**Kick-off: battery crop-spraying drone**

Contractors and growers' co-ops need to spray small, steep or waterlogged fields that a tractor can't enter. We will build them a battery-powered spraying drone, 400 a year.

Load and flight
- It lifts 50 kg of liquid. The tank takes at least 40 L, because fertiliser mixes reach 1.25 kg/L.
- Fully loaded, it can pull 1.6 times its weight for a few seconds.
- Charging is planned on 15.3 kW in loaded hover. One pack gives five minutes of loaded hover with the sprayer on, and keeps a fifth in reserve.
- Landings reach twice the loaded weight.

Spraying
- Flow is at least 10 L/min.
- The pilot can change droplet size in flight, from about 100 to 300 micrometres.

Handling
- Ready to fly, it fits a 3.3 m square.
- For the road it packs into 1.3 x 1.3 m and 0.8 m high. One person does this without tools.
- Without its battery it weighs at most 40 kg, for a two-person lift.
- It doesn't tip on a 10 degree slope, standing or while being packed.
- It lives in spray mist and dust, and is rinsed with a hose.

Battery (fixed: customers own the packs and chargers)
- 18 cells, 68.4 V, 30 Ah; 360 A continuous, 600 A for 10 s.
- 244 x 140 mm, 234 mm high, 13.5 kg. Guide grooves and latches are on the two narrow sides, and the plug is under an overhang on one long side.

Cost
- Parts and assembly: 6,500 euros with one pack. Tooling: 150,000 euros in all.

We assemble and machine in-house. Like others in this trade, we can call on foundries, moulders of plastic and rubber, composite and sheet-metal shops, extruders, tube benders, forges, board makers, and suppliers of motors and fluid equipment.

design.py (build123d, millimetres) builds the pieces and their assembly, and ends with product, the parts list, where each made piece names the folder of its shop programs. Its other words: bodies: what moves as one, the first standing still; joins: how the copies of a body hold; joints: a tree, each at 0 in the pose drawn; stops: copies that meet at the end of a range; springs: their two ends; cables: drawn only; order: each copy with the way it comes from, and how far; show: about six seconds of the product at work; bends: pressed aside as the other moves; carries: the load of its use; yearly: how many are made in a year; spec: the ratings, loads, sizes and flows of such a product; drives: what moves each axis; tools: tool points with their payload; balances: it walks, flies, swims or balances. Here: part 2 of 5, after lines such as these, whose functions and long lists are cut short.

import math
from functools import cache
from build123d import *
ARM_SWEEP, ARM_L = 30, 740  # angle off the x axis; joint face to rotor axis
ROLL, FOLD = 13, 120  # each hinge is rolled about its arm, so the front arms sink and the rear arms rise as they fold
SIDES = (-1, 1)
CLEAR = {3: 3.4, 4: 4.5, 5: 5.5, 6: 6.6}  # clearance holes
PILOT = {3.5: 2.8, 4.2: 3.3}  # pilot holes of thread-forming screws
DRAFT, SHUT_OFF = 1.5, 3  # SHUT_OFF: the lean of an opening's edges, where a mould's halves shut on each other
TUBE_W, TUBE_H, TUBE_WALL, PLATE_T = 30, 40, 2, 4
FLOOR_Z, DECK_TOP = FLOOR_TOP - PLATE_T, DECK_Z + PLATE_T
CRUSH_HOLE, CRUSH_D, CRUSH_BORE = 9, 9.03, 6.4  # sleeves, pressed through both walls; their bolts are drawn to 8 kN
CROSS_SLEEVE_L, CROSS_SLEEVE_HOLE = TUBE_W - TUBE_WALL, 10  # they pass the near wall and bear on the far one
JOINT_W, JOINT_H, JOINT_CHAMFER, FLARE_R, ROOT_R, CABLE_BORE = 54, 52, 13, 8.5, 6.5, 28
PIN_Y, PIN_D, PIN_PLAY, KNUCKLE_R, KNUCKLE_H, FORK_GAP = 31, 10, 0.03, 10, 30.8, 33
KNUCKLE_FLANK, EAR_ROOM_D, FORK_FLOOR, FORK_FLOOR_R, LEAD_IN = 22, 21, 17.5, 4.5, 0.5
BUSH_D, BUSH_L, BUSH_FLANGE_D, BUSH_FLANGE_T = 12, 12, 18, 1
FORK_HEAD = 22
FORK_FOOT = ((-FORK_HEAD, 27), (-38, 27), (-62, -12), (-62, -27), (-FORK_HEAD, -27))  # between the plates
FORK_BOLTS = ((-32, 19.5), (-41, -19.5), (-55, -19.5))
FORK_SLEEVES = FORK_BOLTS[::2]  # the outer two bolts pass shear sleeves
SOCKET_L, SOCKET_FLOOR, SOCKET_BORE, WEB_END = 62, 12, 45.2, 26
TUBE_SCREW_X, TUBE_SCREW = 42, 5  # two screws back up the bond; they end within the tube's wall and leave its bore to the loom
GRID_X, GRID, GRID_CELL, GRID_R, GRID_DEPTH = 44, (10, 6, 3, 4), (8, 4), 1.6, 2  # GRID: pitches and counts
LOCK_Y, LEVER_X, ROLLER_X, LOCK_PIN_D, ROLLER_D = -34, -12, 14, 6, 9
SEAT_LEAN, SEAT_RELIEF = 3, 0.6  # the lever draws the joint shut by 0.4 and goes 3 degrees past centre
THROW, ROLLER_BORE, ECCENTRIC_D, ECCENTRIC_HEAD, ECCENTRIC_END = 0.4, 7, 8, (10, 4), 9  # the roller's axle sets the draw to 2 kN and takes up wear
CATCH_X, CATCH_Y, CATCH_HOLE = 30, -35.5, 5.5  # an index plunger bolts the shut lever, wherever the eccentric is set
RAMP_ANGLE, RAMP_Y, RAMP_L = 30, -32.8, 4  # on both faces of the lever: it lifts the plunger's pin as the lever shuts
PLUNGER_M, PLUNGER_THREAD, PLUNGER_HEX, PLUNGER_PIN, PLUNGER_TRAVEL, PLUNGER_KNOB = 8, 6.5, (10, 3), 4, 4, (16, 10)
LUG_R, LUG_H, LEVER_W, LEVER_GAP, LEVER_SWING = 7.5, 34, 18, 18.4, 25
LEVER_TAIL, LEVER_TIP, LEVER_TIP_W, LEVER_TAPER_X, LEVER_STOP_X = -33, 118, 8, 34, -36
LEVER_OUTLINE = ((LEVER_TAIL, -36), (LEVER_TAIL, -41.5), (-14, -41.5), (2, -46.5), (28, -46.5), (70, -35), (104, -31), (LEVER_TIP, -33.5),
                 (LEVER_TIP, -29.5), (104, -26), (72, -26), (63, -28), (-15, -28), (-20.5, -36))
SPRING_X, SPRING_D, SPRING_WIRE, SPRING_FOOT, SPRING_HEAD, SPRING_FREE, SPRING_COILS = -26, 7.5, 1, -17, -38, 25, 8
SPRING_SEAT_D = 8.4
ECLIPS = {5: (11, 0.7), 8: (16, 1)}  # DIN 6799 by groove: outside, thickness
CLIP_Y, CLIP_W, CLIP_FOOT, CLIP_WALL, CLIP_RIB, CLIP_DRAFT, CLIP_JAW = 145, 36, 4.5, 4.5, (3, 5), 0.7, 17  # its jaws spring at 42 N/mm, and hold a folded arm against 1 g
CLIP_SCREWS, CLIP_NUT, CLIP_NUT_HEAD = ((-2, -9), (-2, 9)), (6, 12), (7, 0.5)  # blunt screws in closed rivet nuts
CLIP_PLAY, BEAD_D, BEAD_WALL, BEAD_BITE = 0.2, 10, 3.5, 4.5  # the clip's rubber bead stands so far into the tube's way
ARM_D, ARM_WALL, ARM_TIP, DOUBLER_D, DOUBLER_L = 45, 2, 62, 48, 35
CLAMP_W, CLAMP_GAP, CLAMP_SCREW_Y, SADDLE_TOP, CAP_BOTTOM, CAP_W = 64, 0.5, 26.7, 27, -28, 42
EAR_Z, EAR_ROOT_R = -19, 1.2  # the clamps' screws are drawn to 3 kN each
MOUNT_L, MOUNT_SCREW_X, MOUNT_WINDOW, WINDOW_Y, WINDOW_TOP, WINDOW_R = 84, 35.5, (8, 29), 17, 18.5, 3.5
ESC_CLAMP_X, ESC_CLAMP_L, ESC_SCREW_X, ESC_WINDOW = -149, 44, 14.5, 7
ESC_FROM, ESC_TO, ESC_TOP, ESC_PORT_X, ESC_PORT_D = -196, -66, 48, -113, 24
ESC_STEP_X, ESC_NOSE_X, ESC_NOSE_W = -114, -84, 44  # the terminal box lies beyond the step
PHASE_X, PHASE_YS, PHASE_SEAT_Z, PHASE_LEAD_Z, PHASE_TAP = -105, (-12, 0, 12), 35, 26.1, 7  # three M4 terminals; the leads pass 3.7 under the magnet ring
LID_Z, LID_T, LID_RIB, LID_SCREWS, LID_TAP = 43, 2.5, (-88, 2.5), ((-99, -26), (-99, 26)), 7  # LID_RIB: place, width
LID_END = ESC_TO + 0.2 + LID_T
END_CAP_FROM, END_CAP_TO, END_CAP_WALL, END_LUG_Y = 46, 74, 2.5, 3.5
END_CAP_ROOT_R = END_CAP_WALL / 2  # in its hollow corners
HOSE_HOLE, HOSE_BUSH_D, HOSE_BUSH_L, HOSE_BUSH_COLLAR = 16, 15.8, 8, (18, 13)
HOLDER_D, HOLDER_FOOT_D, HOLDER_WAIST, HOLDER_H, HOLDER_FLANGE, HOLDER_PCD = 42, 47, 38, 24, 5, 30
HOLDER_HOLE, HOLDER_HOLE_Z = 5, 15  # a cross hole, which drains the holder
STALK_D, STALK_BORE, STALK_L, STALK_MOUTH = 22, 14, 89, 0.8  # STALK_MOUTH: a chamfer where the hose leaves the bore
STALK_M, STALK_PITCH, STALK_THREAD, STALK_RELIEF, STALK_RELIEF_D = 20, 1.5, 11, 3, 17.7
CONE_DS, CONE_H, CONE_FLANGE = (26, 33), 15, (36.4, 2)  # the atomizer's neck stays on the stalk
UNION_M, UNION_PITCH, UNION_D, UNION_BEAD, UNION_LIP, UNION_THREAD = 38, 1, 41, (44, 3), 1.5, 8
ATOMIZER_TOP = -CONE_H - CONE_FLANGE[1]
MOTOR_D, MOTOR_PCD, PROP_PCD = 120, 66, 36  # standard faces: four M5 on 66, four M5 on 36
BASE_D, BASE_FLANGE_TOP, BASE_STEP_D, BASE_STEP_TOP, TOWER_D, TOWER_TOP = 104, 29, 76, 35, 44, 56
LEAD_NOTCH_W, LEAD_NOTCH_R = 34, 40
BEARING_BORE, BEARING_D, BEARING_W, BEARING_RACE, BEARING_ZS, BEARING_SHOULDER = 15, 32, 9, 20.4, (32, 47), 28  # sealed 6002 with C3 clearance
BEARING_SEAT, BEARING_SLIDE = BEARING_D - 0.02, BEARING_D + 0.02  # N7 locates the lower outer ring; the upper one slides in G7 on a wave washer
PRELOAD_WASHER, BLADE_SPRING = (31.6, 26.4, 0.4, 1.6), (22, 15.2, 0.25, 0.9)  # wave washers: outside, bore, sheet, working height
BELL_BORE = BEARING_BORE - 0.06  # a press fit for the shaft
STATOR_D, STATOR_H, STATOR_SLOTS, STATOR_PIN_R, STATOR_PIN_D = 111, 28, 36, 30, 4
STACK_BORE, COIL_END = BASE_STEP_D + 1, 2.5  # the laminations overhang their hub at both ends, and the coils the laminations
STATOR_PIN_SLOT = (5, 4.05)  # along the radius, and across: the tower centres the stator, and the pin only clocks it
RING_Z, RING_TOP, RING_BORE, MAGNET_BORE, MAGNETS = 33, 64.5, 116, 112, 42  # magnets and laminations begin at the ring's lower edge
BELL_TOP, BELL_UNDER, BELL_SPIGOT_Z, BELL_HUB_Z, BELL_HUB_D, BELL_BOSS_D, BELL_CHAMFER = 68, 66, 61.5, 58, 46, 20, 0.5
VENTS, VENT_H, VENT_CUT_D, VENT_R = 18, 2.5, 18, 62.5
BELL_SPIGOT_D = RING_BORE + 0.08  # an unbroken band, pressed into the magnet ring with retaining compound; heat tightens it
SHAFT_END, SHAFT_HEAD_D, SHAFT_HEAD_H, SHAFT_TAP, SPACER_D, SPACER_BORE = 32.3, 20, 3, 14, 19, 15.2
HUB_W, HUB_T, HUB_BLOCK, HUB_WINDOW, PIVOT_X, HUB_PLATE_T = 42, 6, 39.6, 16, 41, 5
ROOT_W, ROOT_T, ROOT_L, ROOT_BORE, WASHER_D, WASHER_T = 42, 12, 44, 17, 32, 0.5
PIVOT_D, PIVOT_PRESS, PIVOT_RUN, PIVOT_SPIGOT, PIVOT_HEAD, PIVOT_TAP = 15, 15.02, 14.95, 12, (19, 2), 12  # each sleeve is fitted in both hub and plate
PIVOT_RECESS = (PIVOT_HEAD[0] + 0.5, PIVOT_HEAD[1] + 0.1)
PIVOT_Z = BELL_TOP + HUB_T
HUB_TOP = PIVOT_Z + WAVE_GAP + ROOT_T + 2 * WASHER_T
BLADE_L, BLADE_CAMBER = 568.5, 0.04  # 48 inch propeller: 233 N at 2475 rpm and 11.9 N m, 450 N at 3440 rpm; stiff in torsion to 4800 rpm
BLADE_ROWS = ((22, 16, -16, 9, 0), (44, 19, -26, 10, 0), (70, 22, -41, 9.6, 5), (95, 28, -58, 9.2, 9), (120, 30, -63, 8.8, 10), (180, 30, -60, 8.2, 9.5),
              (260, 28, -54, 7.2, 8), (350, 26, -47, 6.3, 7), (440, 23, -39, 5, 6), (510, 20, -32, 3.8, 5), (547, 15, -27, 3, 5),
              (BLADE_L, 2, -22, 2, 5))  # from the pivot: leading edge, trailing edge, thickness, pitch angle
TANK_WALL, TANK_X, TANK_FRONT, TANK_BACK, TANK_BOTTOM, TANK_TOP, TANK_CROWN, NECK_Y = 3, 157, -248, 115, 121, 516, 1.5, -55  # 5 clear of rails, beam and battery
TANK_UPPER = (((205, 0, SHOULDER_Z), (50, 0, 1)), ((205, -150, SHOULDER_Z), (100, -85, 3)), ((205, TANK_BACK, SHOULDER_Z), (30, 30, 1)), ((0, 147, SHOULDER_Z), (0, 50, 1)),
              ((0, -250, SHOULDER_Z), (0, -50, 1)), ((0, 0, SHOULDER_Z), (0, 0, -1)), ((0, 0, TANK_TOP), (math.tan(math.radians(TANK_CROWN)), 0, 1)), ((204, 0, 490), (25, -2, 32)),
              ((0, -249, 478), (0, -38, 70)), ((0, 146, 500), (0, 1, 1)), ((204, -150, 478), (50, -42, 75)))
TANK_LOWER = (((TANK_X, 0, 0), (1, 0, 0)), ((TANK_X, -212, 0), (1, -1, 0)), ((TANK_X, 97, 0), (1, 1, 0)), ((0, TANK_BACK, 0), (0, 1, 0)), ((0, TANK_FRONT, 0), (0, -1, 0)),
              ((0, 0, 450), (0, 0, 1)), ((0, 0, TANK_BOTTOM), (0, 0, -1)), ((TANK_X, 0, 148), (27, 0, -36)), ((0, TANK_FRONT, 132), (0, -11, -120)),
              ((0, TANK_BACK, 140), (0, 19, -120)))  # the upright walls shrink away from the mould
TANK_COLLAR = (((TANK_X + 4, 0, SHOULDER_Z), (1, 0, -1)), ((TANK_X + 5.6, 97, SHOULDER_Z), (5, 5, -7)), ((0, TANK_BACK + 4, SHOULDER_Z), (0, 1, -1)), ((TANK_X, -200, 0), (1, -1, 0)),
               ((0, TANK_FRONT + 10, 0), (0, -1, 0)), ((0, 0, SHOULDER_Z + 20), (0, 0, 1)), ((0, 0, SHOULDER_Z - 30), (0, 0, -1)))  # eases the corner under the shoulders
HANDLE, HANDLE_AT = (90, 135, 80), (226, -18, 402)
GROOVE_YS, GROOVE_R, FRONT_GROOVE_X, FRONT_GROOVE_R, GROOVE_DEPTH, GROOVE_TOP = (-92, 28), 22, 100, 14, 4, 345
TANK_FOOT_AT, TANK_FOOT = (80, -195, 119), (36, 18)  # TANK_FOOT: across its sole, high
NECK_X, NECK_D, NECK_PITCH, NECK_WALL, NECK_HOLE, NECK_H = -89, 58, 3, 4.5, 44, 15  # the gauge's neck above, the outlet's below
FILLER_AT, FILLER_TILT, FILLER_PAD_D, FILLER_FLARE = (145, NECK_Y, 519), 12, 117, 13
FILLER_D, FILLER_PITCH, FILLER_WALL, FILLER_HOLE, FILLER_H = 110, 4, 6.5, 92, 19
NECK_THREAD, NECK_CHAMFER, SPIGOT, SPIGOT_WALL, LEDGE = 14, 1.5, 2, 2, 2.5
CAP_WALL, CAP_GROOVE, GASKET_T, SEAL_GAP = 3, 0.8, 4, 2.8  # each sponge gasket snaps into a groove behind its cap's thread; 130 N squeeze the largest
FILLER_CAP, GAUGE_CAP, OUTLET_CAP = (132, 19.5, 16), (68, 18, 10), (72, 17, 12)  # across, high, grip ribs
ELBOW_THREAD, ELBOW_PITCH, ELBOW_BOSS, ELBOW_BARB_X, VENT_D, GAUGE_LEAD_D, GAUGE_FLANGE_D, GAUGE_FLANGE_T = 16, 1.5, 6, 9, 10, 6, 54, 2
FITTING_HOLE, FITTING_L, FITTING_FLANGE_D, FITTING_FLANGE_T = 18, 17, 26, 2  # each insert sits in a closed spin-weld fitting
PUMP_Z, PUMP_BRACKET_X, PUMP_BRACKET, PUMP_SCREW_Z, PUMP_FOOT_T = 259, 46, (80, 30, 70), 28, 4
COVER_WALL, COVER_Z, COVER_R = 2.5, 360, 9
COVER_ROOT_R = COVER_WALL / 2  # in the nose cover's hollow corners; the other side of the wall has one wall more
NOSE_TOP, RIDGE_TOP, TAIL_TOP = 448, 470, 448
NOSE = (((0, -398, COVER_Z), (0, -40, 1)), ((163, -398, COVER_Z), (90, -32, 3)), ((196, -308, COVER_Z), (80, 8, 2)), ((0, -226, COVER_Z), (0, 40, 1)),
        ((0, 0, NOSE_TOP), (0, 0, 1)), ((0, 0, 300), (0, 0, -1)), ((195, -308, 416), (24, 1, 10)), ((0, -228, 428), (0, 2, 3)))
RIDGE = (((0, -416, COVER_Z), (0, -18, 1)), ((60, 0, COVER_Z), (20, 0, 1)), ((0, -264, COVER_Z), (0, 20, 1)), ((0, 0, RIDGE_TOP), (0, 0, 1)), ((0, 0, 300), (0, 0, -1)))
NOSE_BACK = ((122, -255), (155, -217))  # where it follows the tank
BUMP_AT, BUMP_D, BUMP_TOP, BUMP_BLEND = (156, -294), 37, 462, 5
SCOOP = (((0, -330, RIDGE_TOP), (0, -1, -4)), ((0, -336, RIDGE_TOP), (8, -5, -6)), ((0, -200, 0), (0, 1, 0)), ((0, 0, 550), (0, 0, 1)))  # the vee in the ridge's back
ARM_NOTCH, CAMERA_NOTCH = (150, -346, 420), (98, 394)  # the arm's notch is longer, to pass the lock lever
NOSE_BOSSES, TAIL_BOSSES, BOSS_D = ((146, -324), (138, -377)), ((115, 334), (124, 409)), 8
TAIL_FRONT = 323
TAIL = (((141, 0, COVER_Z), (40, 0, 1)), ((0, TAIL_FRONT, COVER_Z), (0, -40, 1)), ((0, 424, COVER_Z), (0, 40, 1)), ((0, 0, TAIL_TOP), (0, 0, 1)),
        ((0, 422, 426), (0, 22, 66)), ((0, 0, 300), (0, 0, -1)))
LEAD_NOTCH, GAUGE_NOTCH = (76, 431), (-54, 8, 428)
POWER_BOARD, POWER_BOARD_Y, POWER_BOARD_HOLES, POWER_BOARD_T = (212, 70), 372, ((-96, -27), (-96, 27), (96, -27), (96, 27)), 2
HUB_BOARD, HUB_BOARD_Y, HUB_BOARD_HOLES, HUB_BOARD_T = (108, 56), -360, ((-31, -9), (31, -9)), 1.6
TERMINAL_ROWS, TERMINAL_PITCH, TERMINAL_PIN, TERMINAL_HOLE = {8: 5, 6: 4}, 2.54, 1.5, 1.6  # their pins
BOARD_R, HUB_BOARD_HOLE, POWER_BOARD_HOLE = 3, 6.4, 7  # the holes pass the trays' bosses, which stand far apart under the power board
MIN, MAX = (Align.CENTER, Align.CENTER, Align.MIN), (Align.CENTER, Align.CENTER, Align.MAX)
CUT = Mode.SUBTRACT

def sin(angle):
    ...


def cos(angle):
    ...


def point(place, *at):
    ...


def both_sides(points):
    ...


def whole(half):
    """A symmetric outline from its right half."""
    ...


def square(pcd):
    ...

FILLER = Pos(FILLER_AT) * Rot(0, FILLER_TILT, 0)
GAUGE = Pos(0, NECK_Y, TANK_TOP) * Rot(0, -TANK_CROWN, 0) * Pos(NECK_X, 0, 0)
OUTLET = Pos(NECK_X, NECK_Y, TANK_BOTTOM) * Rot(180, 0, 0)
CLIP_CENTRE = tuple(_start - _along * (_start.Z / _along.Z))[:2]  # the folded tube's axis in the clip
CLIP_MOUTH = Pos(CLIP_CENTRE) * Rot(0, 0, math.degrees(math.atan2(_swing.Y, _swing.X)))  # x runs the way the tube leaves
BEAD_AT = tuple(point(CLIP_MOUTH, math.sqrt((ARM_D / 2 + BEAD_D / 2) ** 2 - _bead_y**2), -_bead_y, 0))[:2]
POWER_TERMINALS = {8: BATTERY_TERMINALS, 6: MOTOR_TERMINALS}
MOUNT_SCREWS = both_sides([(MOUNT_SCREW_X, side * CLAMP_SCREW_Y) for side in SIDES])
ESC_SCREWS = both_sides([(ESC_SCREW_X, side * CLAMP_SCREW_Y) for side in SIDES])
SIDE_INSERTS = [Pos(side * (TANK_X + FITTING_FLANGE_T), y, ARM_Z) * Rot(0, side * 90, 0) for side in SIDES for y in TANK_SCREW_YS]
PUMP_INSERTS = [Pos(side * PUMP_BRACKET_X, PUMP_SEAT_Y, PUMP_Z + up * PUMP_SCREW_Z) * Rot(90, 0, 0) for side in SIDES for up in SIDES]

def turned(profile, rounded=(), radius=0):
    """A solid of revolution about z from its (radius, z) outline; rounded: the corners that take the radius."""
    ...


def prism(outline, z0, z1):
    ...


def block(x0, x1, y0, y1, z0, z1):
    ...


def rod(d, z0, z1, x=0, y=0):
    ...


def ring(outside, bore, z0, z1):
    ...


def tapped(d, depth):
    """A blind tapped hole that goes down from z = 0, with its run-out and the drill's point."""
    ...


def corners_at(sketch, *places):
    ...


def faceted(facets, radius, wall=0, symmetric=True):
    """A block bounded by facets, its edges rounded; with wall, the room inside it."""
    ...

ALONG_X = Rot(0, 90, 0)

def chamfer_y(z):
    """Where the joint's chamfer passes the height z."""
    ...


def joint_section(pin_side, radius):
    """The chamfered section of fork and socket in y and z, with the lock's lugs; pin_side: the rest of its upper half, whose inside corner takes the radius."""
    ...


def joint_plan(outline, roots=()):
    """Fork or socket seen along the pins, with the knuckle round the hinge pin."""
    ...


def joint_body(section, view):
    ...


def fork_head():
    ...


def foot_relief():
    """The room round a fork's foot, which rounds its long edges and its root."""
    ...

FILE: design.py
def fork(side):
    with BuildPart() as body:
        add(fork_head())
        foot = Rot(side * ROLL, 0, 0)
        add(foot * prism(FORK_FOOT, -TUBE_H / 2, TUBE_H / 2))
        add(foot * foot_relief(), mode=CUT)
        for x, y in FORK_BOLTS:
            add(foot * rod(CRUSH_HOLE if (x, y) in FORK_SLEEVES else CLEAR[6], -TUBE_H, TUBE_H, x, y), mode=CUT)
        add(block(LEVER_STOP_X, -FORK_HEAD, -JOINT_W / 2, -JOINT_W, -JOINT_H, JOINT_H), mode=CUT)  # the lever's tail stops on this face
        add(Rot(90, 0, 0) * rod(SPRING_SEAT_D, -SPRING_FOOT, JOINT_W, SPRING_X), mode=CUT)
        add(ALONG_X * turned([(0, 0), (CABLE_BORE / 2 + 1, 0), (CABLE_BORE / 2, -1), (CABLE_BORE / 2, -80), (0, -80)]), mode=CUT)
        add(pin_bore(PIN_D, JOINT_H, 0, PIN_Y), mode=CUT)
        add(pin_bore(LOCK_PIN_D, LUG_H, LEVER_X, LOCK_Y), mode=CUT)
    return body.part


def pin_bore(d, length, x, y):
    """A reamed hole with a lead-in at each end."""
    r, z = d / 2, length / 2
    return Pos(x, y) * turned([(0, -z), (r + LEAD_IN, -z), (r, LEAD_IN - z), (r, z - LEAD_IN), (r + LEAD_IN, z), (0, z)])


def make_left_fork():
    return fork(-1)


def make_right_fork():
    return fork(1)


def socket_section():
    return joint_section([(chamfer_y(JOINT_H / 2), JOINT_H / 2), (chamfer_y(KNUCKLE_H / 2), KNUCKLE_H / 2), (PIN_Y + KNUCKLE_R + 1, KNUCKLE_H / 2)], FLARE_R)


def socket_plan():
    side, lug_end = JOINT_W / 2, CATCH_X + LUG_R
    web = math.degrees(math.atan2(side - PIN_Y, WEB_END) + math.acos(KNUCKLE_R / math.hypot(WEB_END, side - PIN_Y)))  # where the web leaves the knuckle
    return joint_plan([(0, LOCK_Y - LUG_R), (lug_end, LOCK_Y - LUG_R), (lug_end, -side), (SOCKET_L, -side), (SOCKET_L, side), (WEB_END, side),
                       (KNUCKLE_R * cos(web), PIN_Y + KNUCKLE_R * sin(web)), (0, PIN_Y)], [(lug_end, -side), (WEB_END, side)])


def make_arm_socket():
    seat, cable = SOCKET_BORE / 2, CABLE_BORE / 2
    with BuildPart() as socket:
        add(joint_body(socket_section(), socket_plan()))
        for side in SIDES:
            add(rod(EAR_ROOM_D, side * KNUCKLE_H / 2, side * JOINT_H, 0, PIN_Y), mode=CUT)  # room for the fork's ears
        add(ALONG_X * turned([(0, 0), (cable + 1, 0), (cable, 1), (cable, SOCKET_FLOOR), (seat, SOCKET_FLOOR), (seat, SOCKET_L - LEAD_IN), (seat + LEAD_IN, SOCKET_L), (0, SOCKET_L)]), mode=CUT)
        add(pin_bore(BUSH_D, KNUCKLE_H, 0, PIN_Y), mode=CUT)
        add(pin_bore(LOCK_PIN_D, LUG_H, ROLLER_X, LOCK_Y - THROW), mode=CUT)
        add(pin_bore(ECCENTRIC_D, LUG_H, ROLLER_X, LOCK_Y - THROW) & block(0, SOCKET_L, 0, -JOINT_W, 0, LUG_H), mode=CUT)
        add(rod(PLUNGER_M, -LUG_H / 2, LUG_H / 2, CATCH_X, CATCH_Y), mode=CUT)  # both lugs are tapped, so that one socket serves all four arms
        add(rod(TUBE_SCREW, -JOINT_H, JOINT_H, TUBE_SCREW_X), mode=CUT)
        with BuildSketch(Plane.XZ.offset(-JOINT_W / 2)):
            with Locations((GRID_X, 0)), GridLocations(*GRID):
                RectangleRounded(*GRID_CELL, GRID_R)
        extrude(amount=GRID_DEPTH, mode=CUT)
    return socket.part


def lever_outline():
    """The seat's outer flank is straight and leans past centre, so the arm's load pulls the lever shut."""
    r, reach = ROLLER_D / 2, 2 * ROLLER_D
    touch, back = Vector(ROLLER_X + r * cos(SEAT_LEAN), LOCK_Y + r * sin(SEAT_LEAN)), Vector(ROLLER_X - SEAT_RELIEF - r, LOCK_Y)
    with BuildSketch() as outline:
        Polygon(*LEVER_OUTLINE, align=None)
        for first, last, radius in ((2, 7, 20), (9, 12, 20), (12, 13, 5.9), (13, 14, 4.2)):
            fillet(corners_at(outline, *LEVER_OUTLINE[first:last]), radius)
        with Locations((ROLLER_X - SEAT_RELIEF / 2, LOCK_Y)):
            SlotCenterToCenter(SEAT_RELIEF, ROLLER_D, mode=CUT)
        Polygon(back, (ROLLER_X, LOCK_Y), touch, touch + reach * Vector(-sin(SEAT_LEAN), cos(SEAT_LEAN)), back + reach * Vector(-sin(10), cos(10)), align=None, mode=CUT)
        fillet([v for v in outline.vertices() if abs(v.X - ROLLER_X) < ROLLER_D and v.Y > LOCK_Y + r], 1)
    return outline.sketch


RAMP_SLOPE, RAMP_TIP_Y, RAMP_CUT = math.tan(math.radians(RAMP_ANGLE)), RAMP_Y - 1.5, 6.8  # the ramp is the flank of a cone: its tip, its length
RAMP_Z = LEVER_W / 2 + (RAMP_Y - RAMP_TIP_Y) * RAMP_SLOPE


def make_lock_lever():
    with BuildPart() as lever:
        extrude(lever_outline(), amount=LEVER_W / 2, both=True)
        with BuildSketch(Plane.XZ):
            Polygon((LEVER_TAIL, -LEVER_W), (LEVER_TAPER_X, -LEVER_W), (LEVER_TAPER_X, -LEVER_W / 2), (LEVER_TIP, -LEVER_TIP_W / 2), (LEVER_TIP, LEVER_TIP_W / 2),
                    (LEVER_TAPER_X, LEVER_W / 2), (LEVER_TAPER_X, LEVER_W), (LEVER_TAIL, LEVER_W), align=None)
        extrude(amount=60, mode=Mode.INTERSECT)
        add(pin_bore(LOCK_PIN_D, LEVER_W, LEVER_X, LOCK_Y), mode=CUT)
        add(rod(CATCH_HOLE, -LEVER_W, LEVER_W, CATCH_X, CATCH_Y), mode=CUT)
        with BuildSketch(Plane.XZ.offset(-RAMP_TIP_Y - RAMP_CUT)):
            with Locations(*[(CATCH_X, side * RAMP_Z) for side in SIDES]):
                SlotCenterToCenter(RAMP_L, 2 * RAMP_CUT * RAMP_SLOPE)
        extrude(amount=RAMP_CUT - 0.5, taper=RAMP_ANGLE, mode=CUT)
        add(Rot(90, 0, 0) * rod(SPRING_SEAT_D, 30, -SPRING_HEAD, SPRING_X), mode=CUT)
    return lever.part


def pin_profile(d, grip, groove):
    """A headed pin: the head bears at z = 0, and an E-clip sits just beyond the grip."""
    r, slot = (d - PIN_PLAY) / 2, ECLIPS[groove][1] + 0.05
    end = -grip - slot - 2.1
    return [(0, 2), (r + 1.5, 2), (r + 2, 1.5), (r + 2, 0), (r, 0), (r, -grip - 0.1), (groove / 2, -grip - 0.1), (groove / 2, -grip - 0.1 - slot),
            (r, -grip - 0.1 - slot), (r, end + 0.5), (r - 0.5, end), (0, end)]


def make_hinge_pin():
    return turned(pin_profile(PIN_D, JOINT_H, 8))


def make_lock_pin():
    return turned(pin_profile(LOCK_PIN_D, LUG_H, 5))


def make_lock_roller():
    return ring(ROLLER_D, ROLLER_BORE, -LEVER_W / 2, LEVER_W / 2)


ECCENTRIC_TOP, ECCENTRIC_TIP = LUG_H / 2 + 0.1, -LUG_H / 2 - ECCENTRIC_END  # under its head; the end of its thread


def make_lock_eccentric():
    """The roller runs on its middle journal, whose shoulder the nut draws against the far lug."""
    (flats, head), end = ECCENTRIC_HEAD, (LOCK_PIN_D - PIN_PLAY) / 2
    with BuildPart() as axle:
        with BuildSketch(Plane.XY.offset(ECCENTRIC_TOP)):
            RegularPolygon(flats / 2, 6, major_radius=False)
        extrude(amount=head)
        add(rod(ECCENTRIC_D - PIN_PLAY, LEVER_GAP / 2, ECCENTRIC_TOP))
        add(rod(ROLLER_BORE - PIN_PLAY, -LEVER_GAP / 2, LEVER_GAP / 2, 0, THROW))
        add(turned([(0, ECCENTRIC_TIP), (end - 0.6, ECCENTRIC_TIP), (end, ECCENTRIC_TIP + 0.6), (end, -LEVER_GAP / 2), (0, -LEVER_GAP / 2)]))
    return axle.part


def make_plunger_body():
    """Its hexagon seats at z = 0."""
    with BuildPart() as body:
        Cylinder(PLUNGER_M / 2, PLUNGER_THREAD, align=MAX)
        chamfer(body.edges().group_by(Axis.Z)[0], 0.6)
        with BuildSketch():
            RegularPolygon(PLUNGER_HEX[0] / 2, 6, major_radius=False)
        extrude(amount=PLUNGER_HEX[1])
        Hole(PLUNGER_PIN / 2 + 0.03)
    return body.part


def make_plunger_pin():
    """The shutting lever lifts it on its ramp, so the knob stands proud from the hook's first bite until the pin drops into the hole."""
    r, tip, low, (knob, high) = PLUNGER_PIN / 2, -PLUNGER_THREAD - PLUNGER_TRAVEL, PLUNGER_HEX[1], PLUNGER_KNOB
    return turned([(0, tip), (r - 0.3, tip), (r, tip + 0.3), (r, low), (0.3 * knob, low), (0.3 * knob, low + 0.35 * high), (knob / 2, low + 0.65 * high), (knob / 2, low + 0.85 * high),
                   (0.4 * knob, low + high), (0, low + high)])


def make_lock_spring():
    return ring(SPRING_D, SPRING_D - 2 * SPRING_WIRE, 0, SPRING_FOOT - SPRING_HEAD)


def make_arm_clip():
    """An open, ribbed ring on a braced strut: the folded tube springs it open as it passes the bead in its inner jaw."""
    (x, y), (rib_w, rib_h) = CLIP_CENTRE, CLIP_RIB
    inside, foot = ARM_D / 2 + CLIP_PLAY, TUBE_H / 2 - 2
    knee, top = (16, y + 4), y + inside + CLIP_WALL
    strut = [(1, 14), (CLIP_FOOT, 14), (knee[0] + 4, knee[1] - 2), (32, top - 3.5), (x - 18, top - 2.7), (x - 4, top - 2.7), (x - 4, top - 0.5), (30, top - 0.5), knee, (1, foot - 1)]
    brace, gusset = [(2, 5.5), (x - 17, y - 16), (x - 19, y - 13.5), (2, 9.5)], [(2, 1 - foot), (30, 14), (2, 7)]
    mouth = [(0, 6 - inside), (2, 0.1 - inside), (40, -inside), (40, 40), (CLIP_JAW, 40), (CLIP_JAW, inside + 0.5), (2, inside - 0.1), (0, inside - 6)]
    jaw = [tuple(point(CLIP_MOUTH, along, inside + across, 0))[:2] for along, across in ((-2, -1), (CLIP_JAW + 1, -1), (CLIP_JAW + 1, CLIP_WALL - 1), (-2, CLIP_WALL - 0.3))]
    with BuildPart() as clip:
        for outline, width in (([(0, -foot), (CLIP_FOOT, -foot), (CLIP_FOOT, foot), (0, foot)], CLIP_W), (strut, CLIP_W), (jaw, CLIP_W), (brace, CLIP_W), (gusset, rib_w)):
            with BuildSketch():
                Polygon(*outline, align=None)
            extrude(amount=width / 2, dir=(0, 0, 1), taper=CLIP_DRAFT)
        for centre, radius, width in ((CLIP_CENTRE, inside + CLIP_WALL, CLIP_W), (BEAD_AT, BEAD_D / 2 + BEAD_WALL, CLIP_W), (CLIP_CENTRE, inside + CLIP_WALL + rib_h, rib_w)):
            with BuildSketch(), Locations(centre):
                Circle(radius)
            extrude(amount=width / 2, taper=CLIP_DRAFT)
        for centre, radius in ((CLIP_CENTRE, inside), (BEAD_AT, BEAD_D / 2 + 0.02)):
            with BuildSketch(), Locations(centre):
                Circle(radius)
            extrude(amount=CLIP_W / 2, taper=-CLIP_DRAFT, mode=CUT)
        with BuildSketch(Plane(CLIP_MOUTH)):
            Polygon(*mouth, align=None)
        extrude(amount=CLIP_W / 2, taper=-CLIP_DRAFT, mode=CUT)
        mirror(about=Plane.XY)
        for place in CLIP_SCREWS:
            add(Pos(0, *place) * ALONG_X * clip_screw_hole(), mode=CUT)
    return clip.part


def clip_screw_hole():
    """Recessed for the rivet nut's head."""
    r, (head, high) = CLEAR[4] / 2, CLIP_NUT_HEAD
    return turned([(0, -1), (head / 2 + 0.3, -1), (head / 2 + 0.3, high), (r, high), (r, CLIP_FOOT + 1), (0, CLIP_FOOT + 1)])


def make_clip_bead():
    with BuildPart() as bead:
        Cylinder(BEAD_D / 2, CLIP_W)
    return bead.part


# ================================================================ arm end
SADDLE_SECTION = [(CLAMP_W / 2, CLAMP_GAP), (CLAMP_W / 2, SADDLE_TOP)]
CAP_SECTION = [(CLAMP_W / 2, -CLAMP_GAP), (CLAMP_W / 2, EAR_Z), (CAP_W / 2, EAR_Z), (CAP_W / 2, CAP_BOTTOM + 4), (CAP_W / 2 - 4, CAP_BOTTOM)]
CAP_WINDOW_Z = EAR_Z - EAR_ROOT_R


def clamp_section(half):
    with BuildSketch() as section:
        Polygon(*whole(half), align=None)
        if half == CAP_SECTION:
            fillet(corners_at(section, *both_sides([(CAP_W / 2, EAR_Z)])), EAR_ROOT_R)
        Circle(ARM_D / 2, mode=CUT)
    return section.sketch


def clamp_half(section, length, windows, top):
    """A length of clamp extrusion with windows milled in its sides; windows: (from, to) along the arm."""
    with BuildPart() as half:
        extrude(Plane.YZ * clamp_section(section), amount=length / 2, both=True, dir=(1, 0, 0))
        with BuildSketch(Plane.XY.offset(top)):
            for x0, x1 in windows:
                with Locations(*[((x0 + x1) / 2, side * (WINDOW_Y + 15)) for side in SIDES]):
                    RectangleRounded(x1 - x0, 30, WINDOW_R)
        extrude(amount=-top, mode=CUT)
    return half.part


MOUNT_WINDOWS = (MOUNT_WINDOW, (-MOUNT_WINDOW[1], -MOUNT_WINDOW[0]))
ESC_WINDOWS = ((-ESC_WINDOW, ESC_WINDOW),)

def make_motor_saddle():
    with BuildPart() as saddle:
        add(clamp_half(SADDLE_SECTION, MOUNT_L, MOUNT_WINDOWS, WINDOW_TOP))
        for d, places in ((CLEAR[5], square(MOTOR_PCD)), (5, MOUNT_SCREWS), (HOSE_HOLE, [(0, 0)])):
            with Locations(*places):
                Hole(d / 2)
    return saddle.part


def make_motor_cap():
    with BuildPart() as cap:
        add(clamp_half(CAP_SECTION, MOUNT_L, MOUNT_WINDOWS, CAP_WINDOW_Z))
        for d, places in ((CLEAR[5], MOUNT_SCREWS), (4, square(HOLDER_PCD)), (HOSE_HOLE, [(0, 0)])):
            with Locations(*places):
                Hole(d / 2)
    return cap.part


def make_controller_saddle():
    with BuildPart() as saddle:
        add(clamp_half(SADDLE_SECTION, ESC_CLAMP_L, ESC_WINDOWS, WINDOW_TOP))
        with Locations(*ESC_SCREWS):
            Hole(CLEAR[5] / 2)
    return saddle.part


def make_controller_cap():
    with BuildPart() as cap:
        add(clamp_half(CAP_SECTION, ESC_CLAMP_L, ESC_WINDOWS, CAP_WINDOW_Z))
        with Locations(*ESC_SCREWS):
            Hole(CLEAR[5] / 2)
    return cap.part


def arm_tube(side):
    """Carbon tube with extra plies where it leaves the socket, bought cut and drilled; the origin is on the rotor's axis."""
    root = SOCKET_L + 1 - ARM_L
    with BuildPart() as tube:
        add(ALONG_X * ring(ARM_D, ARM_D - 2 * ARM_WALL, SOCKET_FLOOR - ARM_L, ARM_TIP))
        add(ALONG_X * ring(DOUBLER_D, ARM_D - ARM_WALL, root, root + DOUBLER_L))
        add(Rot(-side * ROLL, 0, 0) * rod(TUBE_SCREW + 0.2, -ARM_D, ARM_D, TUBE_SCREW_X - ARM_L), mode=CUT)
        add(rod(HOSE_HOLE, 0, -ARM_D), mode=CUT)
        add(rod(ESC_PORT_D + 1, 0, ARM_D, ESC_PORT_X), mode=CUT)
    return tube.part


def make_left_arm_tube():
    return arm_tube(-1)


def make_right_arm_tube():
    return arm_tube(1)


END_CAP_L = END_CAP_TO - END_CAP_FROM


def end_cap_outside():
    r = ARM_D / 2 + END_CAP_WALL
    with BuildPart() as cap:
        add(turned([(0, 0), (r + 0.4, 0), (r, END_CAP_L - 9), (r - 6, END_CAP_L - 3), (10, END_CAP_L - 3), (9, END_CAP_L), (0, END_CAP_L)], [4], END_CAP_ROOT_R))
        for side in SIDES:  # the twin lug that guards the tube's end
            for z, reach, thickness in ((0, 12, 2.6), (17, 11, 2)):
                with BuildSketch(Plane.XY.offset(z)), Locations((r - 1, side * END_LUG_Y)):
                    Rectangle(reach, thickness, align=(Align.MIN, Align.CENTER))
            loft()
            fillet(cap.edges(Select.NEW).filter_by(lambda edge: edge.center().Z > 1), END_CAP_ROOT_R / 2)
    return cap.part


def make_end_cap():
    r = ARM_D / 2
    with BuildPart() as cap:
        add(end_cap_outside())
        add(turned([(0, 0), (r + 0.25, 0), (r + 0.05, ARM_TIP - END_CAP_FROM), (r - 0.8, ARM_TIP - END_CAP_FROM), (r - 0.9, END_CAP_L - 11), (r - 5, END_CAP_L - 5.5),
                    (8, END_CAP_L - 5.5), (7, END_CAP_L - 2.5), (0, END_CAP_L - 2.5)], [4, 5, 6, 7], END_CAP_ROOT_R), mode=CUT)
    return cap.part


def make_stalk_holder():
    r, foot, waist = HOLDER_D / 2, HOLDER_FOOT_D / 2, HOLDER_WAIST / 2
    with BuildPart() as holder:
        add(turned([(STALK_M / 2, 0), (foot, 0), (foot, HOLDER_FLANGE - (foot - r)), (r, HOLDER_FLANGE), (waist, HOLDER_FLANGE), (waist, HOLDER_H - HOLDER_FLANGE),
                    (r, HOLDER_H - HOLDER_FLANGE), (r, HOLDER_H), (STALK_M / 2, HOLDER_H)]))
        with Locations(*square(HOLDER_PCD)):
            Hole(CLEAR[4] / 2)
        with Locations(Pos(0, 0, HOLDER_HOLE_Z) * Rot(90, 0, 0)):
            Hole(HOLDER_HOLE / 2)
    return holder.part


def make_hose_bush():
    """Lines the hose's way from the arm tube down to the stalk, whose end keeps it in."""
    bore, r, (collar, height) = STALK_BORE / 2, HOSE_BUSH_D / 2, HOSE_BUSH_COLLAR
    return turned([(bore, -height), (collar / 2, -height), (collar / 2, 0), (r, 0), (r, HOSE_BUSH_L - 0.3), (r - 0.3, HOSE_BUSH_L), (bore, HOSE_BUSH_L)])


def make_stalk():
    """Threaded M20 x 1.5 at both ends; hose and lead run inside."""
    r, run = STALK_M / 2, STALK_THREAD - STALK_RELIEF
    end = [(STALK_BORE / 2, STALK_MOUTH), (STALK_BORE / 2 + STALK_MOUTH, 0), (r - 1, 0), (r, 1), (r, run), (STALK_RELIEF_D / 2, run), (STALK_RELIEF_D / 2, STALK_THREAD), (STALK_D / 2, STALK_THREAD)]
    return turned(end + [(radius, STALK_L - z) for radius, z in reversed(end)])


def make_atomizer_neck():
    """Its top face, at z = 0, meets the stalk's shoulder."""
    (top, foot), flange = CONE_DS, CONE_FLANGE[0] / 2
    return turned([(STALK_M / 2, 0), (top / 2, 0), (foot / 2, UNION_LIP - CONE_H), (foot / 2, -CONE_H), (flange, -CONE_H), (flange, ATOMIZER_TOP), (STALK_M / 2, ATOMIZER_TOP)])


UNION_TOP, UNION_BOTTOM, UNION_BORE = UNION_LIP - CONE_H, -CONE_H - UNION_THREAD, CONE_DS[1] + 0.4


def make_union_ring():
    """Draws the atomizer up to its neck without turning it, so hose and lead are plugged in first, in the open."""
    bead, high = UNION_BEAD
    return turned([(UNION_BORE / 2, UNION_TOP), (bead / 2, UNION_TOP), (bead / 2, UNION_TOP - high), (UNION_D / 2, UNION_TOP - high), (UNION_D / 2, UNION_BOTTOM),
                   (UNION_M / 2, UNION_BOTTOM), (UNION_M / 2, -CONE_H), (UNION_BORE / 2, -CONE_H)])


# ================================================================ motor
UPPER_SHOULDER = BEARING_ZS[1] - PRELOAD_WASHER[3]


def make_motor_base():
    seat, slide, lower = BEARING_SEAT / 2, BEARING_SLIDE / 2, BEARING_ZS[0]
    with BuildPart() as base:
        add(turned([(seat + 0.5, SADDLE_TOP), (BASE_D / 2, SADDLE_TOP), (BASE_D / 2, BASE_FLANGE_TOP), (BASE_STEP_D / 2, BASE_FLANGE_TOP), (BASE_STEP_D / 2, BASE_STEP_TOP),
                    (TOWER_D / 2 - 0.02, BASE_STEP_TOP), (TOWER_D / 2 - 0.02, TOWER_TOP - 0.5), (TOWER_D / 2 - 0.52, TOWER_TOP), (slide + 0.5, TOWER_TOP), (slide, TOWER_TOP - 0.5),
                    (slide, UPPER_SHOULDER), (BEARING_SHOULDER / 2, UPPER_SHOULDER), (BEARING_SHOULDER / 2, lower + BEARING_W), (seat, lower + BEARING_W), (seat, SADDLE_TOP + 0.5)]))
        with Locations(*square(MOTOR_PCD)):
            Hole(2.5)
        with Locations((STATOR_PIN_R, 0)):
            Hole(STATOR_PIN_D / 2)
        with BuildSketch():  # way for the phase leads
            with Locations((-LEAD_NOTCH_R - 10, 0)):
                RectangleRounded(20, LEAD_NOTCH_W, WINDOW_R)
        extrude(amount=TOWER_TOP, mode=CUT)
    return base.part


def make_bell():
    """Its spigot stays 0.5 above the magnets, and outside the stator's teeth."""
    bore, rim, spigot, lip = BELL_BORE / 2, MOTOR_D / 2, BELL_SPIGOT_D / 2, MAGNET_BORE / 2
    with BuildPart() as bell:
        add(turned([(bore, TOWER_TOP), (BELL_BOSS_D / 2, TOWER_TOP), (BELL_BOSS_D / 2, BELL_HUB_Z), (BELL_HUB_D / 2, BELL_HUB_Z), (BELL_HUB_D / 2, BELL_UNDER),
                    (lip, BELL_UNDER), (lip, BELL_SPIGOT_Z), (spigot - 0.3, BELL_SPIGOT_Z), (spigot, BELL_SPIGOT_Z + 0.3), (spigot, RING_TOP), (rim, RING_TOP), (rim, BELL_TOP - BELL_CHAMFER),
                    (rim - BELL_CHAMFER, BELL_TOP), (bore + 0.5, BELL_TOP), (bore, BELL_TOP - 0.5)]))
        with Locations((0, 0, RING_TOP)), PolarLocations(VENT_R, VENTS):
            Cylinder(VENT_CUT_D / 2, VENT_H, align=MIN, mode=CUT)
        with Locations(*square(PROP_PCD)):
            Hole(2.5)
    return bell.part


SHAFT_D = BEARING_BORE + 0.01  # k5 in the bearings, pressed in the bell


def make_motor_shaft():
    r, head, top = SHAFT_D / 2, SHAFT_HEAD_D / 2 - 0.02, BELL_TOP + SHAFT_HEAD_H
    with BuildPart() as shaft:
        add(turned([(0, SHAFT_END), (r - LEAD_IN, SHAFT_END), (r, SHAFT_END + LEAD_IN), (r, BELL_TOP), (head, BELL_TOP), (head, top - LEAD_IN), (head - LEAD_IN, top), (0, top)]))
        add(Pos(0, 0, SHAFT_END) * Rot(180, 0, 0) * tapped(6, SHAFT_TAP), mode=CUT)
    return shaft.part


def make_bearing_spacer():
    return ring(SPACER_D, SPACER_BORE, BEARING_ZS[0] + BEARING_W, BEARING_ZS[1])


def make_stator():
    """Laminations on a spoked hub, with a coil on each tooth."""
    top, yoke = RING_Z + STATOR_H, BASE_STEP_D / 2 + 3
    with BuildPart() as stator:
        with BuildSketch(Plane.XY.offset(RING_Z)):
            Circle(yoke)
            with PolarLocations((yoke + STATOR_D / 2) / 2 - 0.6, STATOR_SLOTS):
                Rectangle(STATOR_D / 2 - yoke + 1, 4)
            Circle(TOWER_D / 2, mode=CUT)
            with PolarLocations(STATOR_PIN_R, 6, start_angle=30):
                Circle(5.5, mode=CUT)
        extrude(amount=STATOR_H)
        with Locations((0, 0, (RING_Z + top) / 2)), PolarLocations(yoke + 7, STATOR_SLOTS):
            Box(11, 6.6, STATOR_H + 2 * COIL_END)
        add(rod(STACK_BORE, RING_Z, BASE_STEP_TOP), mode=CUT)
        add(rod(STACK_BORE, TOWER_TOP, top), mode=CUT)
        with BuildSketch(Plane.XY.offset(BASE_STEP_TOP)), Locations((STATOR_PIN_R, 0)):
            SlotOverall(*STATOR_PIN_SLOT)
        extrude(amount=6, mode=CUT)
    return stator.part


def make_magnet_ring():
    with BuildPart() as rotor:
        add(ring(MOTOR_D, RING_BORE, RING_Z, RING_TOP))
        with Locations((0, 0, RING_Z)), PolarLocations(MAGNET_BORE / 2 + 1.25, MAGNETS):
            Box(2.5, 7, STATOR_H, align=MIN)
    return rotor.part


ESC_TAPS = [*((5, SADDLE_TOP, SADDLE_TOP + 11, (ESC_CLAMP_X + x, y)) for x, y in ESC_SCREWS), *((4, PHASE_SEAT_Z - PHASE_TAP, PHASE_SEAT_Z, (PHASE_X, y)) for y in PHASE_YS),
            *((3, LID_Z - LID_TAP, LID_Z, at) for at in LID_SCREWS)]  # thread, from, to, place


def controller_plan(start, end):
    """The case seen from above, with its narrow nose."""
    with BuildSketch() as outline:
        Polygon(*[(x, y) for y, x in whole([(CLAMP_W / 2, start), (CLAMP_W / 2, ESC_NOSE_X), (ESC_NOSE_W / 2, ESC_NOSE_X), (ESC_NOSE_W / 2, end)])], align=None)
        fillet(outline.vertices(), 2)
    return outline.sketch


def make_speed_controller():
    """Potted, with cooling fins across it, a boot that reaches into the arm tube, and a box with three walled terminals for the motor's leads."""
    back, half, pitch = PHASE_X - 6, PHASE_YS[-1] + 6, PHASE_YS[-1]
    with BuildPart() as case:
        extrude(Plane.XY.offset(SADDLE_TOP) * controller_plan(ESC_FROM, ESC_TO), amount=ESC_TOP - SADDLE_TOP, dir=(0, 0, 1))
        with Locations((ESC_FROM + 38, 0, ESC_TOP)), GridLocations(7, 0, 8, 1):
            Box(4, CLAMP_W, 7, align=MAX, mode=CUT)
        add(block(ESC_STEP_X, ESC_TO, -CLAMP_W, CLAMP_W, LID_Z, ESC_TOP), mode=CUT)
        for start, floor in ((back, PHASE_SEAT_Z), (PHASE_X + 5.5, SADDLE_TOP + 2.5), (ESC_TO - 14, SADDLE_TOP)):
            add(block(start, ESC_TO, -half, half, floor, LID_Z), mode=CUT)
        for side in SIDES:
            add(block(back, ESC_NOSE_X, side * (pitch / 2 - 1), side * (pitch / 2 + 1), SADDLE_TOP, LID_Z))
        add(rod(ESC_PORT_D, ARM_D / 2 - 4, SADDLE_TOP, ESC_PORT_X))
        for d, z0, z1, at in ESC_TAPS:
            add(rod(d, z0, z1, *at), mode=CUT)
    return case.part


def make_terminal_lid():
    """Shuts the controller's terminal box; the comb at its end holds the three leads down, clear of the magnet ring."""
    (rib_x, rib_w), end = LID_RIB, LID_END
    with BuildPart() as lid:
        extrude(Plane.XY.offset(LID_Z) * controller_plan(ESC_STEP_X + 0.3, end), amount=LID_T, dir=(0, 0, 1))
        with Locations((rib_x, 0, LID_Z + LID_T)):
            Box(rib_w, CLAMP_W - 2, ESC_TOP - LID_Z - LID_T, align=MIN)
        with BuildSketch(Plane.XY.offset(LID_Z)), Locations((end - LID_T / 2, 0)):
            Rectangle(LID_T, ESC_NOSE_W - 4)
        extrude(amount=PHASE_LEAD_Z + 0.5 - LID_Z, taper=0.6)
        for y in PHASE_YS:
            add(Pos(0, y, PHASE_LEAD_Z + 0.2) * ALONG_X * rod(6.4, ESC_TO, end + 1), mode=CUT)
        with Locations(*LID_SCREWS):
            Hole(CLEAR[3] / 2)
    return lid.part


# ================================================================ propeller
def make_hub():
    """The centre block stops each blade at a right angle."""
    with BuildPart() as hub:
        with BuildSketch(Plane.XY.offset(BELL_TOP)):
            SlotCenterToCenter(2 * PIVOT_X, HUB_W)
        extrude(amount=HUB_T)
        add(block(-HUB_BLOCK / 2, HUB_BLOCK / 2, -HUB_W / 2, HUB_W / 2, PIVOT_Z, HUB_TOP))
        add(block(-HUB_WINDOW / 2, HUB_WINDOW / 2, -HUB_W, HUB_W, PIVOT_Z, HUB_TOP), mode=CUT)
        for d, places in ((SHAFT_HEAD_D, [(0, 0)]), (CLEAR[5], square(PROP_PCD)), (PIVOT_D, both_sides([(PIVOT_X, 0)]))):
            with Locations(*places):
                Hole(d / 2)
        with Locations(*[(side * PIVOT_X, 0, BELL_TOP) for side in SIDES]):
            Cylinder(PIVOT_RECESS[0] / 2, PIVOT_RECESS[1], align=MIN, mode=CUT)
    return hub.part


def make_hub_plate():
    with BuildPart() as plate:
        with BuildSketch():
            SlotCenterToCenter(2 * PIVOT_X, HUB_W)
            for d, places in ((SHAFT_HEAD_D, [(0, 0)]), (CLEAR[5], square(PROP_PCD)), (PIVOT_SPIGOT, both_sides([(PIVOT_X, 0)]))):
                with Locations(*places):
                    Circle(d / 2, mode=CUT)
        extrude(amount=HUB_PLATE_T)
    return plate.part


PIVOT_FOOT, PIVOT_SHOULDER = PIVOT_RECESS[1] - HUB_T, HUB_TOP - PIVOT_Z  # from the hub's seat
PIVOT_END = PIVOT_SHOULDER + HUB_PLATE_T - 0.2


def make_blade_sleeve():
    """Pressed into the hub from below and fitted in the plate, it takes the blade's pull in double shear; its screw only holds the plate down."""
    (head, high), press, run, spigot = PIVOT_HEAD, PIVOT_PRESS / 2, PIVOT_RUN / 2, PIVOT_SPIGOT / 2 - 0.01
    with BuildPart() as sleeve:
        add(turned([(0, PIVOT_FOOT - high), (head / 2, PIVOT_FOOT - high), (head / 2, PIVOT_FOOT), (press, PIVOT_FOOT), (press, -0.5), (run, 0), (run, PIVOT_SHOULDER - 0.3),
                    (run - 0.3, PIVOT_SHOULDER), (spigot, PIVOT_SHOULDER), (spigot, PIVOT_END - LEAD_IN), (spigot - LEAD_IN, PIVOT_END), (0, PIVOT_END)]))
        add(Pos(0, 0, PIVOT_END) * tapped(6, PIVOT_TAP), mode=CUT)
    return sleeve.part


def blade_plane(x, pitch):
    return Plane((x, 0, 0), x_dir=(0, cos(pitch), sin(pitch)), z_dir=(1, 0, 0))


def aerofoil(x, lead, trail, thickness, pitch):
    """A section with its thickest place at three tenths of the chord and a blunt trailing edge; it is cambered beyond the root."""
    points = []
    for angle in range(-90, 270, 20):
        share = (1 + cos(angle)) / 2
        half = thickness / 2 * sin(angle) * (0.35 + 1.04 * share)
        arch = 4 * BLADE_CAMBER * (lead - trail) * share * (1 - share) if pitch else 0
        points.append(blade_plane(x, pitch).from_local_coords((trail + (lead - trail) * share, arch + half * (1.2 if half > 0 else 0.8), 0)))
    return Wire([Edge.make_spline(points, periodic=True, parameters=list(range(len(points) + 1)))])


def make_ccw_blade():
    """A solid root with a bush; it pulls 8.5 kN at full thrust, 42 MPa on the eye."""
    with BuildPart() as blade:
        with BuildSketch():
            Circle(ROOT_W / 2)
            Rectangle(ROOT_L, ROOT_W, align=(Align.MIN, Align.CENTER))
        extrude(amount=ROOT_T / 2, both=True, taper=2)
        add(Solid.make_loft([aerofoil(*row) for row in BLADE_ROWS]))
        Hole(ROOT_BORE / 2)
    return blade.part


def make_cw_blade():
    with BuildPart() as blade:
        add(make_ccw_blade().mirror(Plane.XZ))
    return blade.part


# ================================================================ tank
def tapered_boss(d, height, flare, radius, wall):
    """A round boss that widens downward from its face at z = 0; with wall, the room inside it."""
    slope = math.tan(math.radians(flare))
    top = d / 2 - wall / cos(flare) + wall * slope
    with BuildPart() as boss:
        with Locations((0, 0, -wall)):
            Cone(top + (height - wall) * slope, top, height - wall, align=MAX)
        fillet(boss.edges().sort_by(Axis.Z)[-1], radius - wall)
    return boss.part


@cache
def tank_body(wall=0):
    """The tank as moulded; with wall, the room inside."""
    with BuildPart() as body:
        add(faceted(TANK_UPPER, 10, wall))
        add(faceted(TANK_LOWER, 14, wall))
        add(faceted(TANK_COLLAR, 10, wall))
        add(FILLER * tapered_boss(FILLER_PAD_D, 40, FILLER_FLARE, 5, wall))
        for side in SIDES:
            with BuildPart(mode=Mode.PRIVATE) as handle:
                with Locations((side * HANDLE_AT[0], *HANDLE_AT[1:])):
                    Box(*(size + 2 * wall for size in HANDLE))
                fillet(handle.edges(), 10 + wall)
            add(handle.part, mode=CUT)
            fillet(body.edges(Select.NEW), 6 - wall)
            grooves = [(TANK_X + GROOVE_R - GROOVE_DEPTH, y, GROOVE_R) for y in GROOVE_YS] + [(FRONT_GROOVE_X, TANK_FRONT - FRONT_GROOVE_R + GROOVE_DEPTH, FRONT_GROOVE_R)]
            for x, y, radius in grooves:
                add(rod(2 * (radius + wall), 0, GROOVE_TOP, side * x, y), mode=CUT)
                with Locations((side * x, y, GROOVE_TOP)):
                    Sphere(radius + wall, mode=CUT)
            add(Pos(side * TANK_FOOT_AT[0], *TANK_FOOT_AT[1:]) * Rot(180, 0, 0) * tapered_boss(*TANK_FOOT, 45, 8, wall))
    return body.part


TANK_HOLES = [(FILLER, FILLER_HOLE), (GAUGE, NECK_HOLE), (OUTLET, NECK_HOLE), *((place * Pos(0, 0, -FITTING_FLANGE_T), FITTING_HOLE) for place in SIDE_INSERTS + PUMP_INSERTS)]


def make_tank():
    with BuildPart() as tank:
        add(tank_body())
        add(tank_body(TANK_WALL), mode=CUT)
        for place, d in TANK_HOLES:
            add(place * rod(d, 1, -TANK_WALL - 1), mode=CUT)
    return tank.part


def neck(thread, wall, hole, height):
    """Spin-welded on the tank, where its spigot centres it; the two-part mould has no threaded inserts"""
    r, spigot = thread / 2, hole / 2 - 0.1
    return turned([(spigot - SPIGOT_WALL, -SPIGOT), (spigot, -SPIGOT), (spigot, 0), (r, 0), (r, height - NECK_CHAMFER), (r - NECK_CHAMFER, height), (r - wall, height), (r - wall, LEDGE),
                   (spigot - SPIGOT_WALL, LEDGE)])


def make_filler_neck():
    return neck(FILLER_D, FILLER_WALL, FILLER_HOLE, FILLER_H)


def make_small_neck():
    return neck(NECK_D, NECK_WALL, NECK_HOLE, NECK_H)


def cap_outside(size, thread):
    """A screw cap, open side down, its rim at z = 0."""
    across, high, ribs = size
    r = thread / 2 + CAP_WALL
    with BuildPart() as cap:
        Cone(r + 0.3, r, high, align=MIN)
        fillet(cap.edges().sort_by(Axis.Z)[-1], 1.5)
        with BuildSketch():
            with PolarLocations((r - 1 + across / 2) / 2, ribs):
                Rectangle(across / 2 - r + 1, 3)
        extrude(amount=high - 2, taper=1)
    return cap.part


def screw_cap(size, thread, hole, groove=GASKET_T):
    """groove: the width of the undercut that keeps the gasket."""
    floor = size[1] - CAP_WALL
    with BuildPart() as cap:
        add(cap_outside(size, thread))
        Cylinder(thread / 2, floor, align=MIN, mode=CUT)
        add(rod(thread + 2 * CAP_GROOVE, floor - groove, floor), mode=CUT)
        Hole(hole / 2)
    return cap.part


def make_filler_cap():
    return screw_cap(FILLER_CAP, FILLER_D, VENT_D)


def make_gauge_cap():
    return screw_cap(GAUGE_CAP, NECK_D, GAUGE_LEAD_D, GASKET_T + GAUGE_FLANGE_T)


def elbow_boss():
    r, foot = ELBOW_THREAD / 2 + 3, OUTLET_CAP[1]
    return turned([(0, foot), (r + 0.2, foot), (r, foot + ELBOW_BOSS), (0, foot + ELBOW_BOSS)])


def make_outlet_cap():
    with BuildPart() as cap:
        add(screw_cap(OUTLET_CAP, NECK_D, ELBOW_THREAD))
        add(elbow_boss())
        Hole(ELBOW_THREAD / 2)
    return cap.part


def gasket_sizes(thread, wall):
    return thread + 2 * CAP_GROOVE - 0.2, thread - 2 * wall - 3


def make_filler_gasket():
    return ring(*gasket_sizes(FILLER_D, FILLER_WALL), 0, GASKET_T)


def make_neck_gasket():
    return ring(*gasket_sizes(NECK_D, NECK_WALL), 0, GASKET_T)


def make_pump_bracket():
    length, depth, height = PUMP_BRACKET
    with BuildPart() as bracket:
        with BuildSketch(Plane.YZ):
            Rectangle(depth, height)
            Rectangle(depth - 2 * TUBE_WALL, height - 2 * TUBE_WALL, mode=CUT)
        extrude(amount=length / 2, both=True)
        with Locations(*[Pos(0, -depth / 2, up * PUMP_SCREW_Z) * Rot(90, 0, 0) for up in SIDES]):
            CounterBoreHole(CLEAR[5] / 2, CROSS_SLEEVE_HOLE / 2, 2 * TUBE_WALL)
    return bracket.part


# ================================================================ covers
@cache
def nose_body(wall=0):
    def seam():
        return body.edges(Select.NEW).filter_by(lambda edge: edge.center().Z > COVER_Z)

    with BuildPart() as body:
        add(faceted(NOSE, COVER_R, wall))
        add(faceted(RIDGE, COVER_R, wall))
        fillet(seam(), COVER_ROOT_R + wall)
        for x, y in both_sides([BUMP_AT]):
            with BuildPart(mode=Mode.PRIVATE) as bump:
                with Locations((x, y, NOSE_TOP - 14)):
                    Cone(BUMP_D / 2 + 1 - wall, BUMP_D / 2 - 1 - wall, BUMP_TOP - NOSE_TOP + 14 - wall, align=MIN)
                fillet(bump.edges().sort_by(Axis.Z)[-1], 6 - wall)
            add(bump.part)
            fillet(body.edges(Select.NEW), BUMP_BLEND + wall)
        add(faceted(SCOOP, 4, -wall), mode=CUT)
        fillet(seam(), COVER_ROOT_R + COVER_WALL - wall)
        (x0, y0), (x1, y1) = NOSE_BACK
        back = [((0, y0, DECK_TOP), (0, -40, -1)), ((x0, y0, DECK_TOP), (y1 - y0, x0 - x1, -1.3)), ((0, -100, 0), (0, 1, 0)), ((0, 0, 550), (0, 0, 1)), ((0, 0, 250), (0, 0, -1))]
        add(faceted(back, COVER_R, -wall), mode=CUT)
        fillet(seam(), COVER_ROOT_R + COVER_WALL - wall)
        split(bisect_by=Plane.XY.offset(COVER_Z))
    return body.part


def cover(outside, room, bosses, notches, root=0):
    """A shell with bosses that come down to the deck; root: their radius under a flat roof."""
    with BuildPart() as posts:
        for x, y in both_sides(bosses):
            with Locations((x, y, DECK_TOP)):
                Cone(BOSS_D / 2, BOSS_D / 2 + 0.5, 50, align=MIN)
                Cone(PILOT[4.2] / 2 + 0.05, PILOT[4.2] / 2 - 0.3, 38, align=MIN, mode=CUT)
    with BuildPart() as shell:
        add(outside)
        add(room - posts.part, mode=CUT)
        if root:
            fillet(shell.edges().filter_by(GeomType.CIRCLE).filter_by(lambda edge: abs(2 * edge.radius - BOSS_D) < 1 and edge.is_closed).group_by(Axis.Z)[-1], root)
        for opening in notches:
            add(opening - posts.part, mode=CUT)
    return shell.part


def notch(x0, x1, y0, y1, top):
    """An opening in a cover's wall, open to the rim and drafted."""
    with BuildPart() as opening:
        with BuildSketch(Plane.XY.offset(top)), Locations(((x0 + x1) / 2, (y0 + y1) / 2)):
            Rectangle(abs(x1 - x0), abs(y1 - y0))
        extrude(amount=COVER_Z - top - 5, taper=-SHUT_OFF)
    return opening.part

def nose_notches():
    x, y, z = ARM_NOTCH
    back, (lead_x, lead_w, lead_top) = NOSE_BACK[0][1] - 8, GAUGE_NOTCH
    notches = [notch(side * x, side * 220, y, -200, z) for side in SIDES]
    return notches + [notch(-x, x, back, -200, DECK_TOP + 1), notch(-CAMERA_NOTCH[0] / 2, CAMERA_NOTCH[0] / 2, -430, -400, CAMERA_NOTCH[1]),
                      notch(lead_x - lead_w / 2, lead_x + lead_w / 2, back, -200, lead_top)]


def make_nose_cover():
    return cover(nose_body(), nose_body(COVER_WALL), NOSE_BOSSES, nose_notches(), COVER_ROOT_R)


@cache
def tail_body(wall=0):
    with BuildPart() as body:
        add(faceted(TAIL, COVER_R, wall))
        split(bisect_by=Plane.XY.offset(COVER_Z))
    return body.part


def tail_notches():
    return [notch(-150, 150, 300, TAIL_FRONT + 11, DECK_TOP + 1), notch(-LEAD_NOTCH[0] / 2, LEAD_NOTCH[0] / 2, 300, TAIL_FRONT + 8, LEAD_NOTCH[1])]


def make_tail_cover():
    return cover(tail_body(), tail_body(COVER_WALL), TAIL_BOSSES, tail_notches())


# ================================================================ boards
POWER_CARD, HUB_CARD = (POWER_BOARD, POWER_BOARD_HOLES, POWER_BOARD_HOLE, POWER_BOARD_T), (HUB_BOARD, HUB_BOARD_HOLES, HUB_BOARD_HOLE, HUB_BOARD_T)


def bare_board(size, holes, hole, thickness):
    with BuildPart() as board:
        with BuildSketch():
            RectangleRounded(*size, BOARD_R)
            with Locations(*holes):
                Circle(hole / 2, mode=CUT)
        extrude(amount=thickness)
    return board.part


def terminal_pins(screw_d):
    return GridLocations(TERMINAL_PITCH, TERMINAL_PITCH, TERMINAL_ROWS[screw_d], TERMINAL_ROWS[screw_d])


def make_power_board():
    with BuildPart() as board:
        add(bare_board(*POWER_CARD))
        for screw_d, places in POWER_TERMINALS.items():
            with Locations(*places), terminal_pins(screw_d):
                Hole(TERMINAL_HOLE / 2)
    return board.part


def make_hub_board():
    return bare_board(*HUB_CARD)
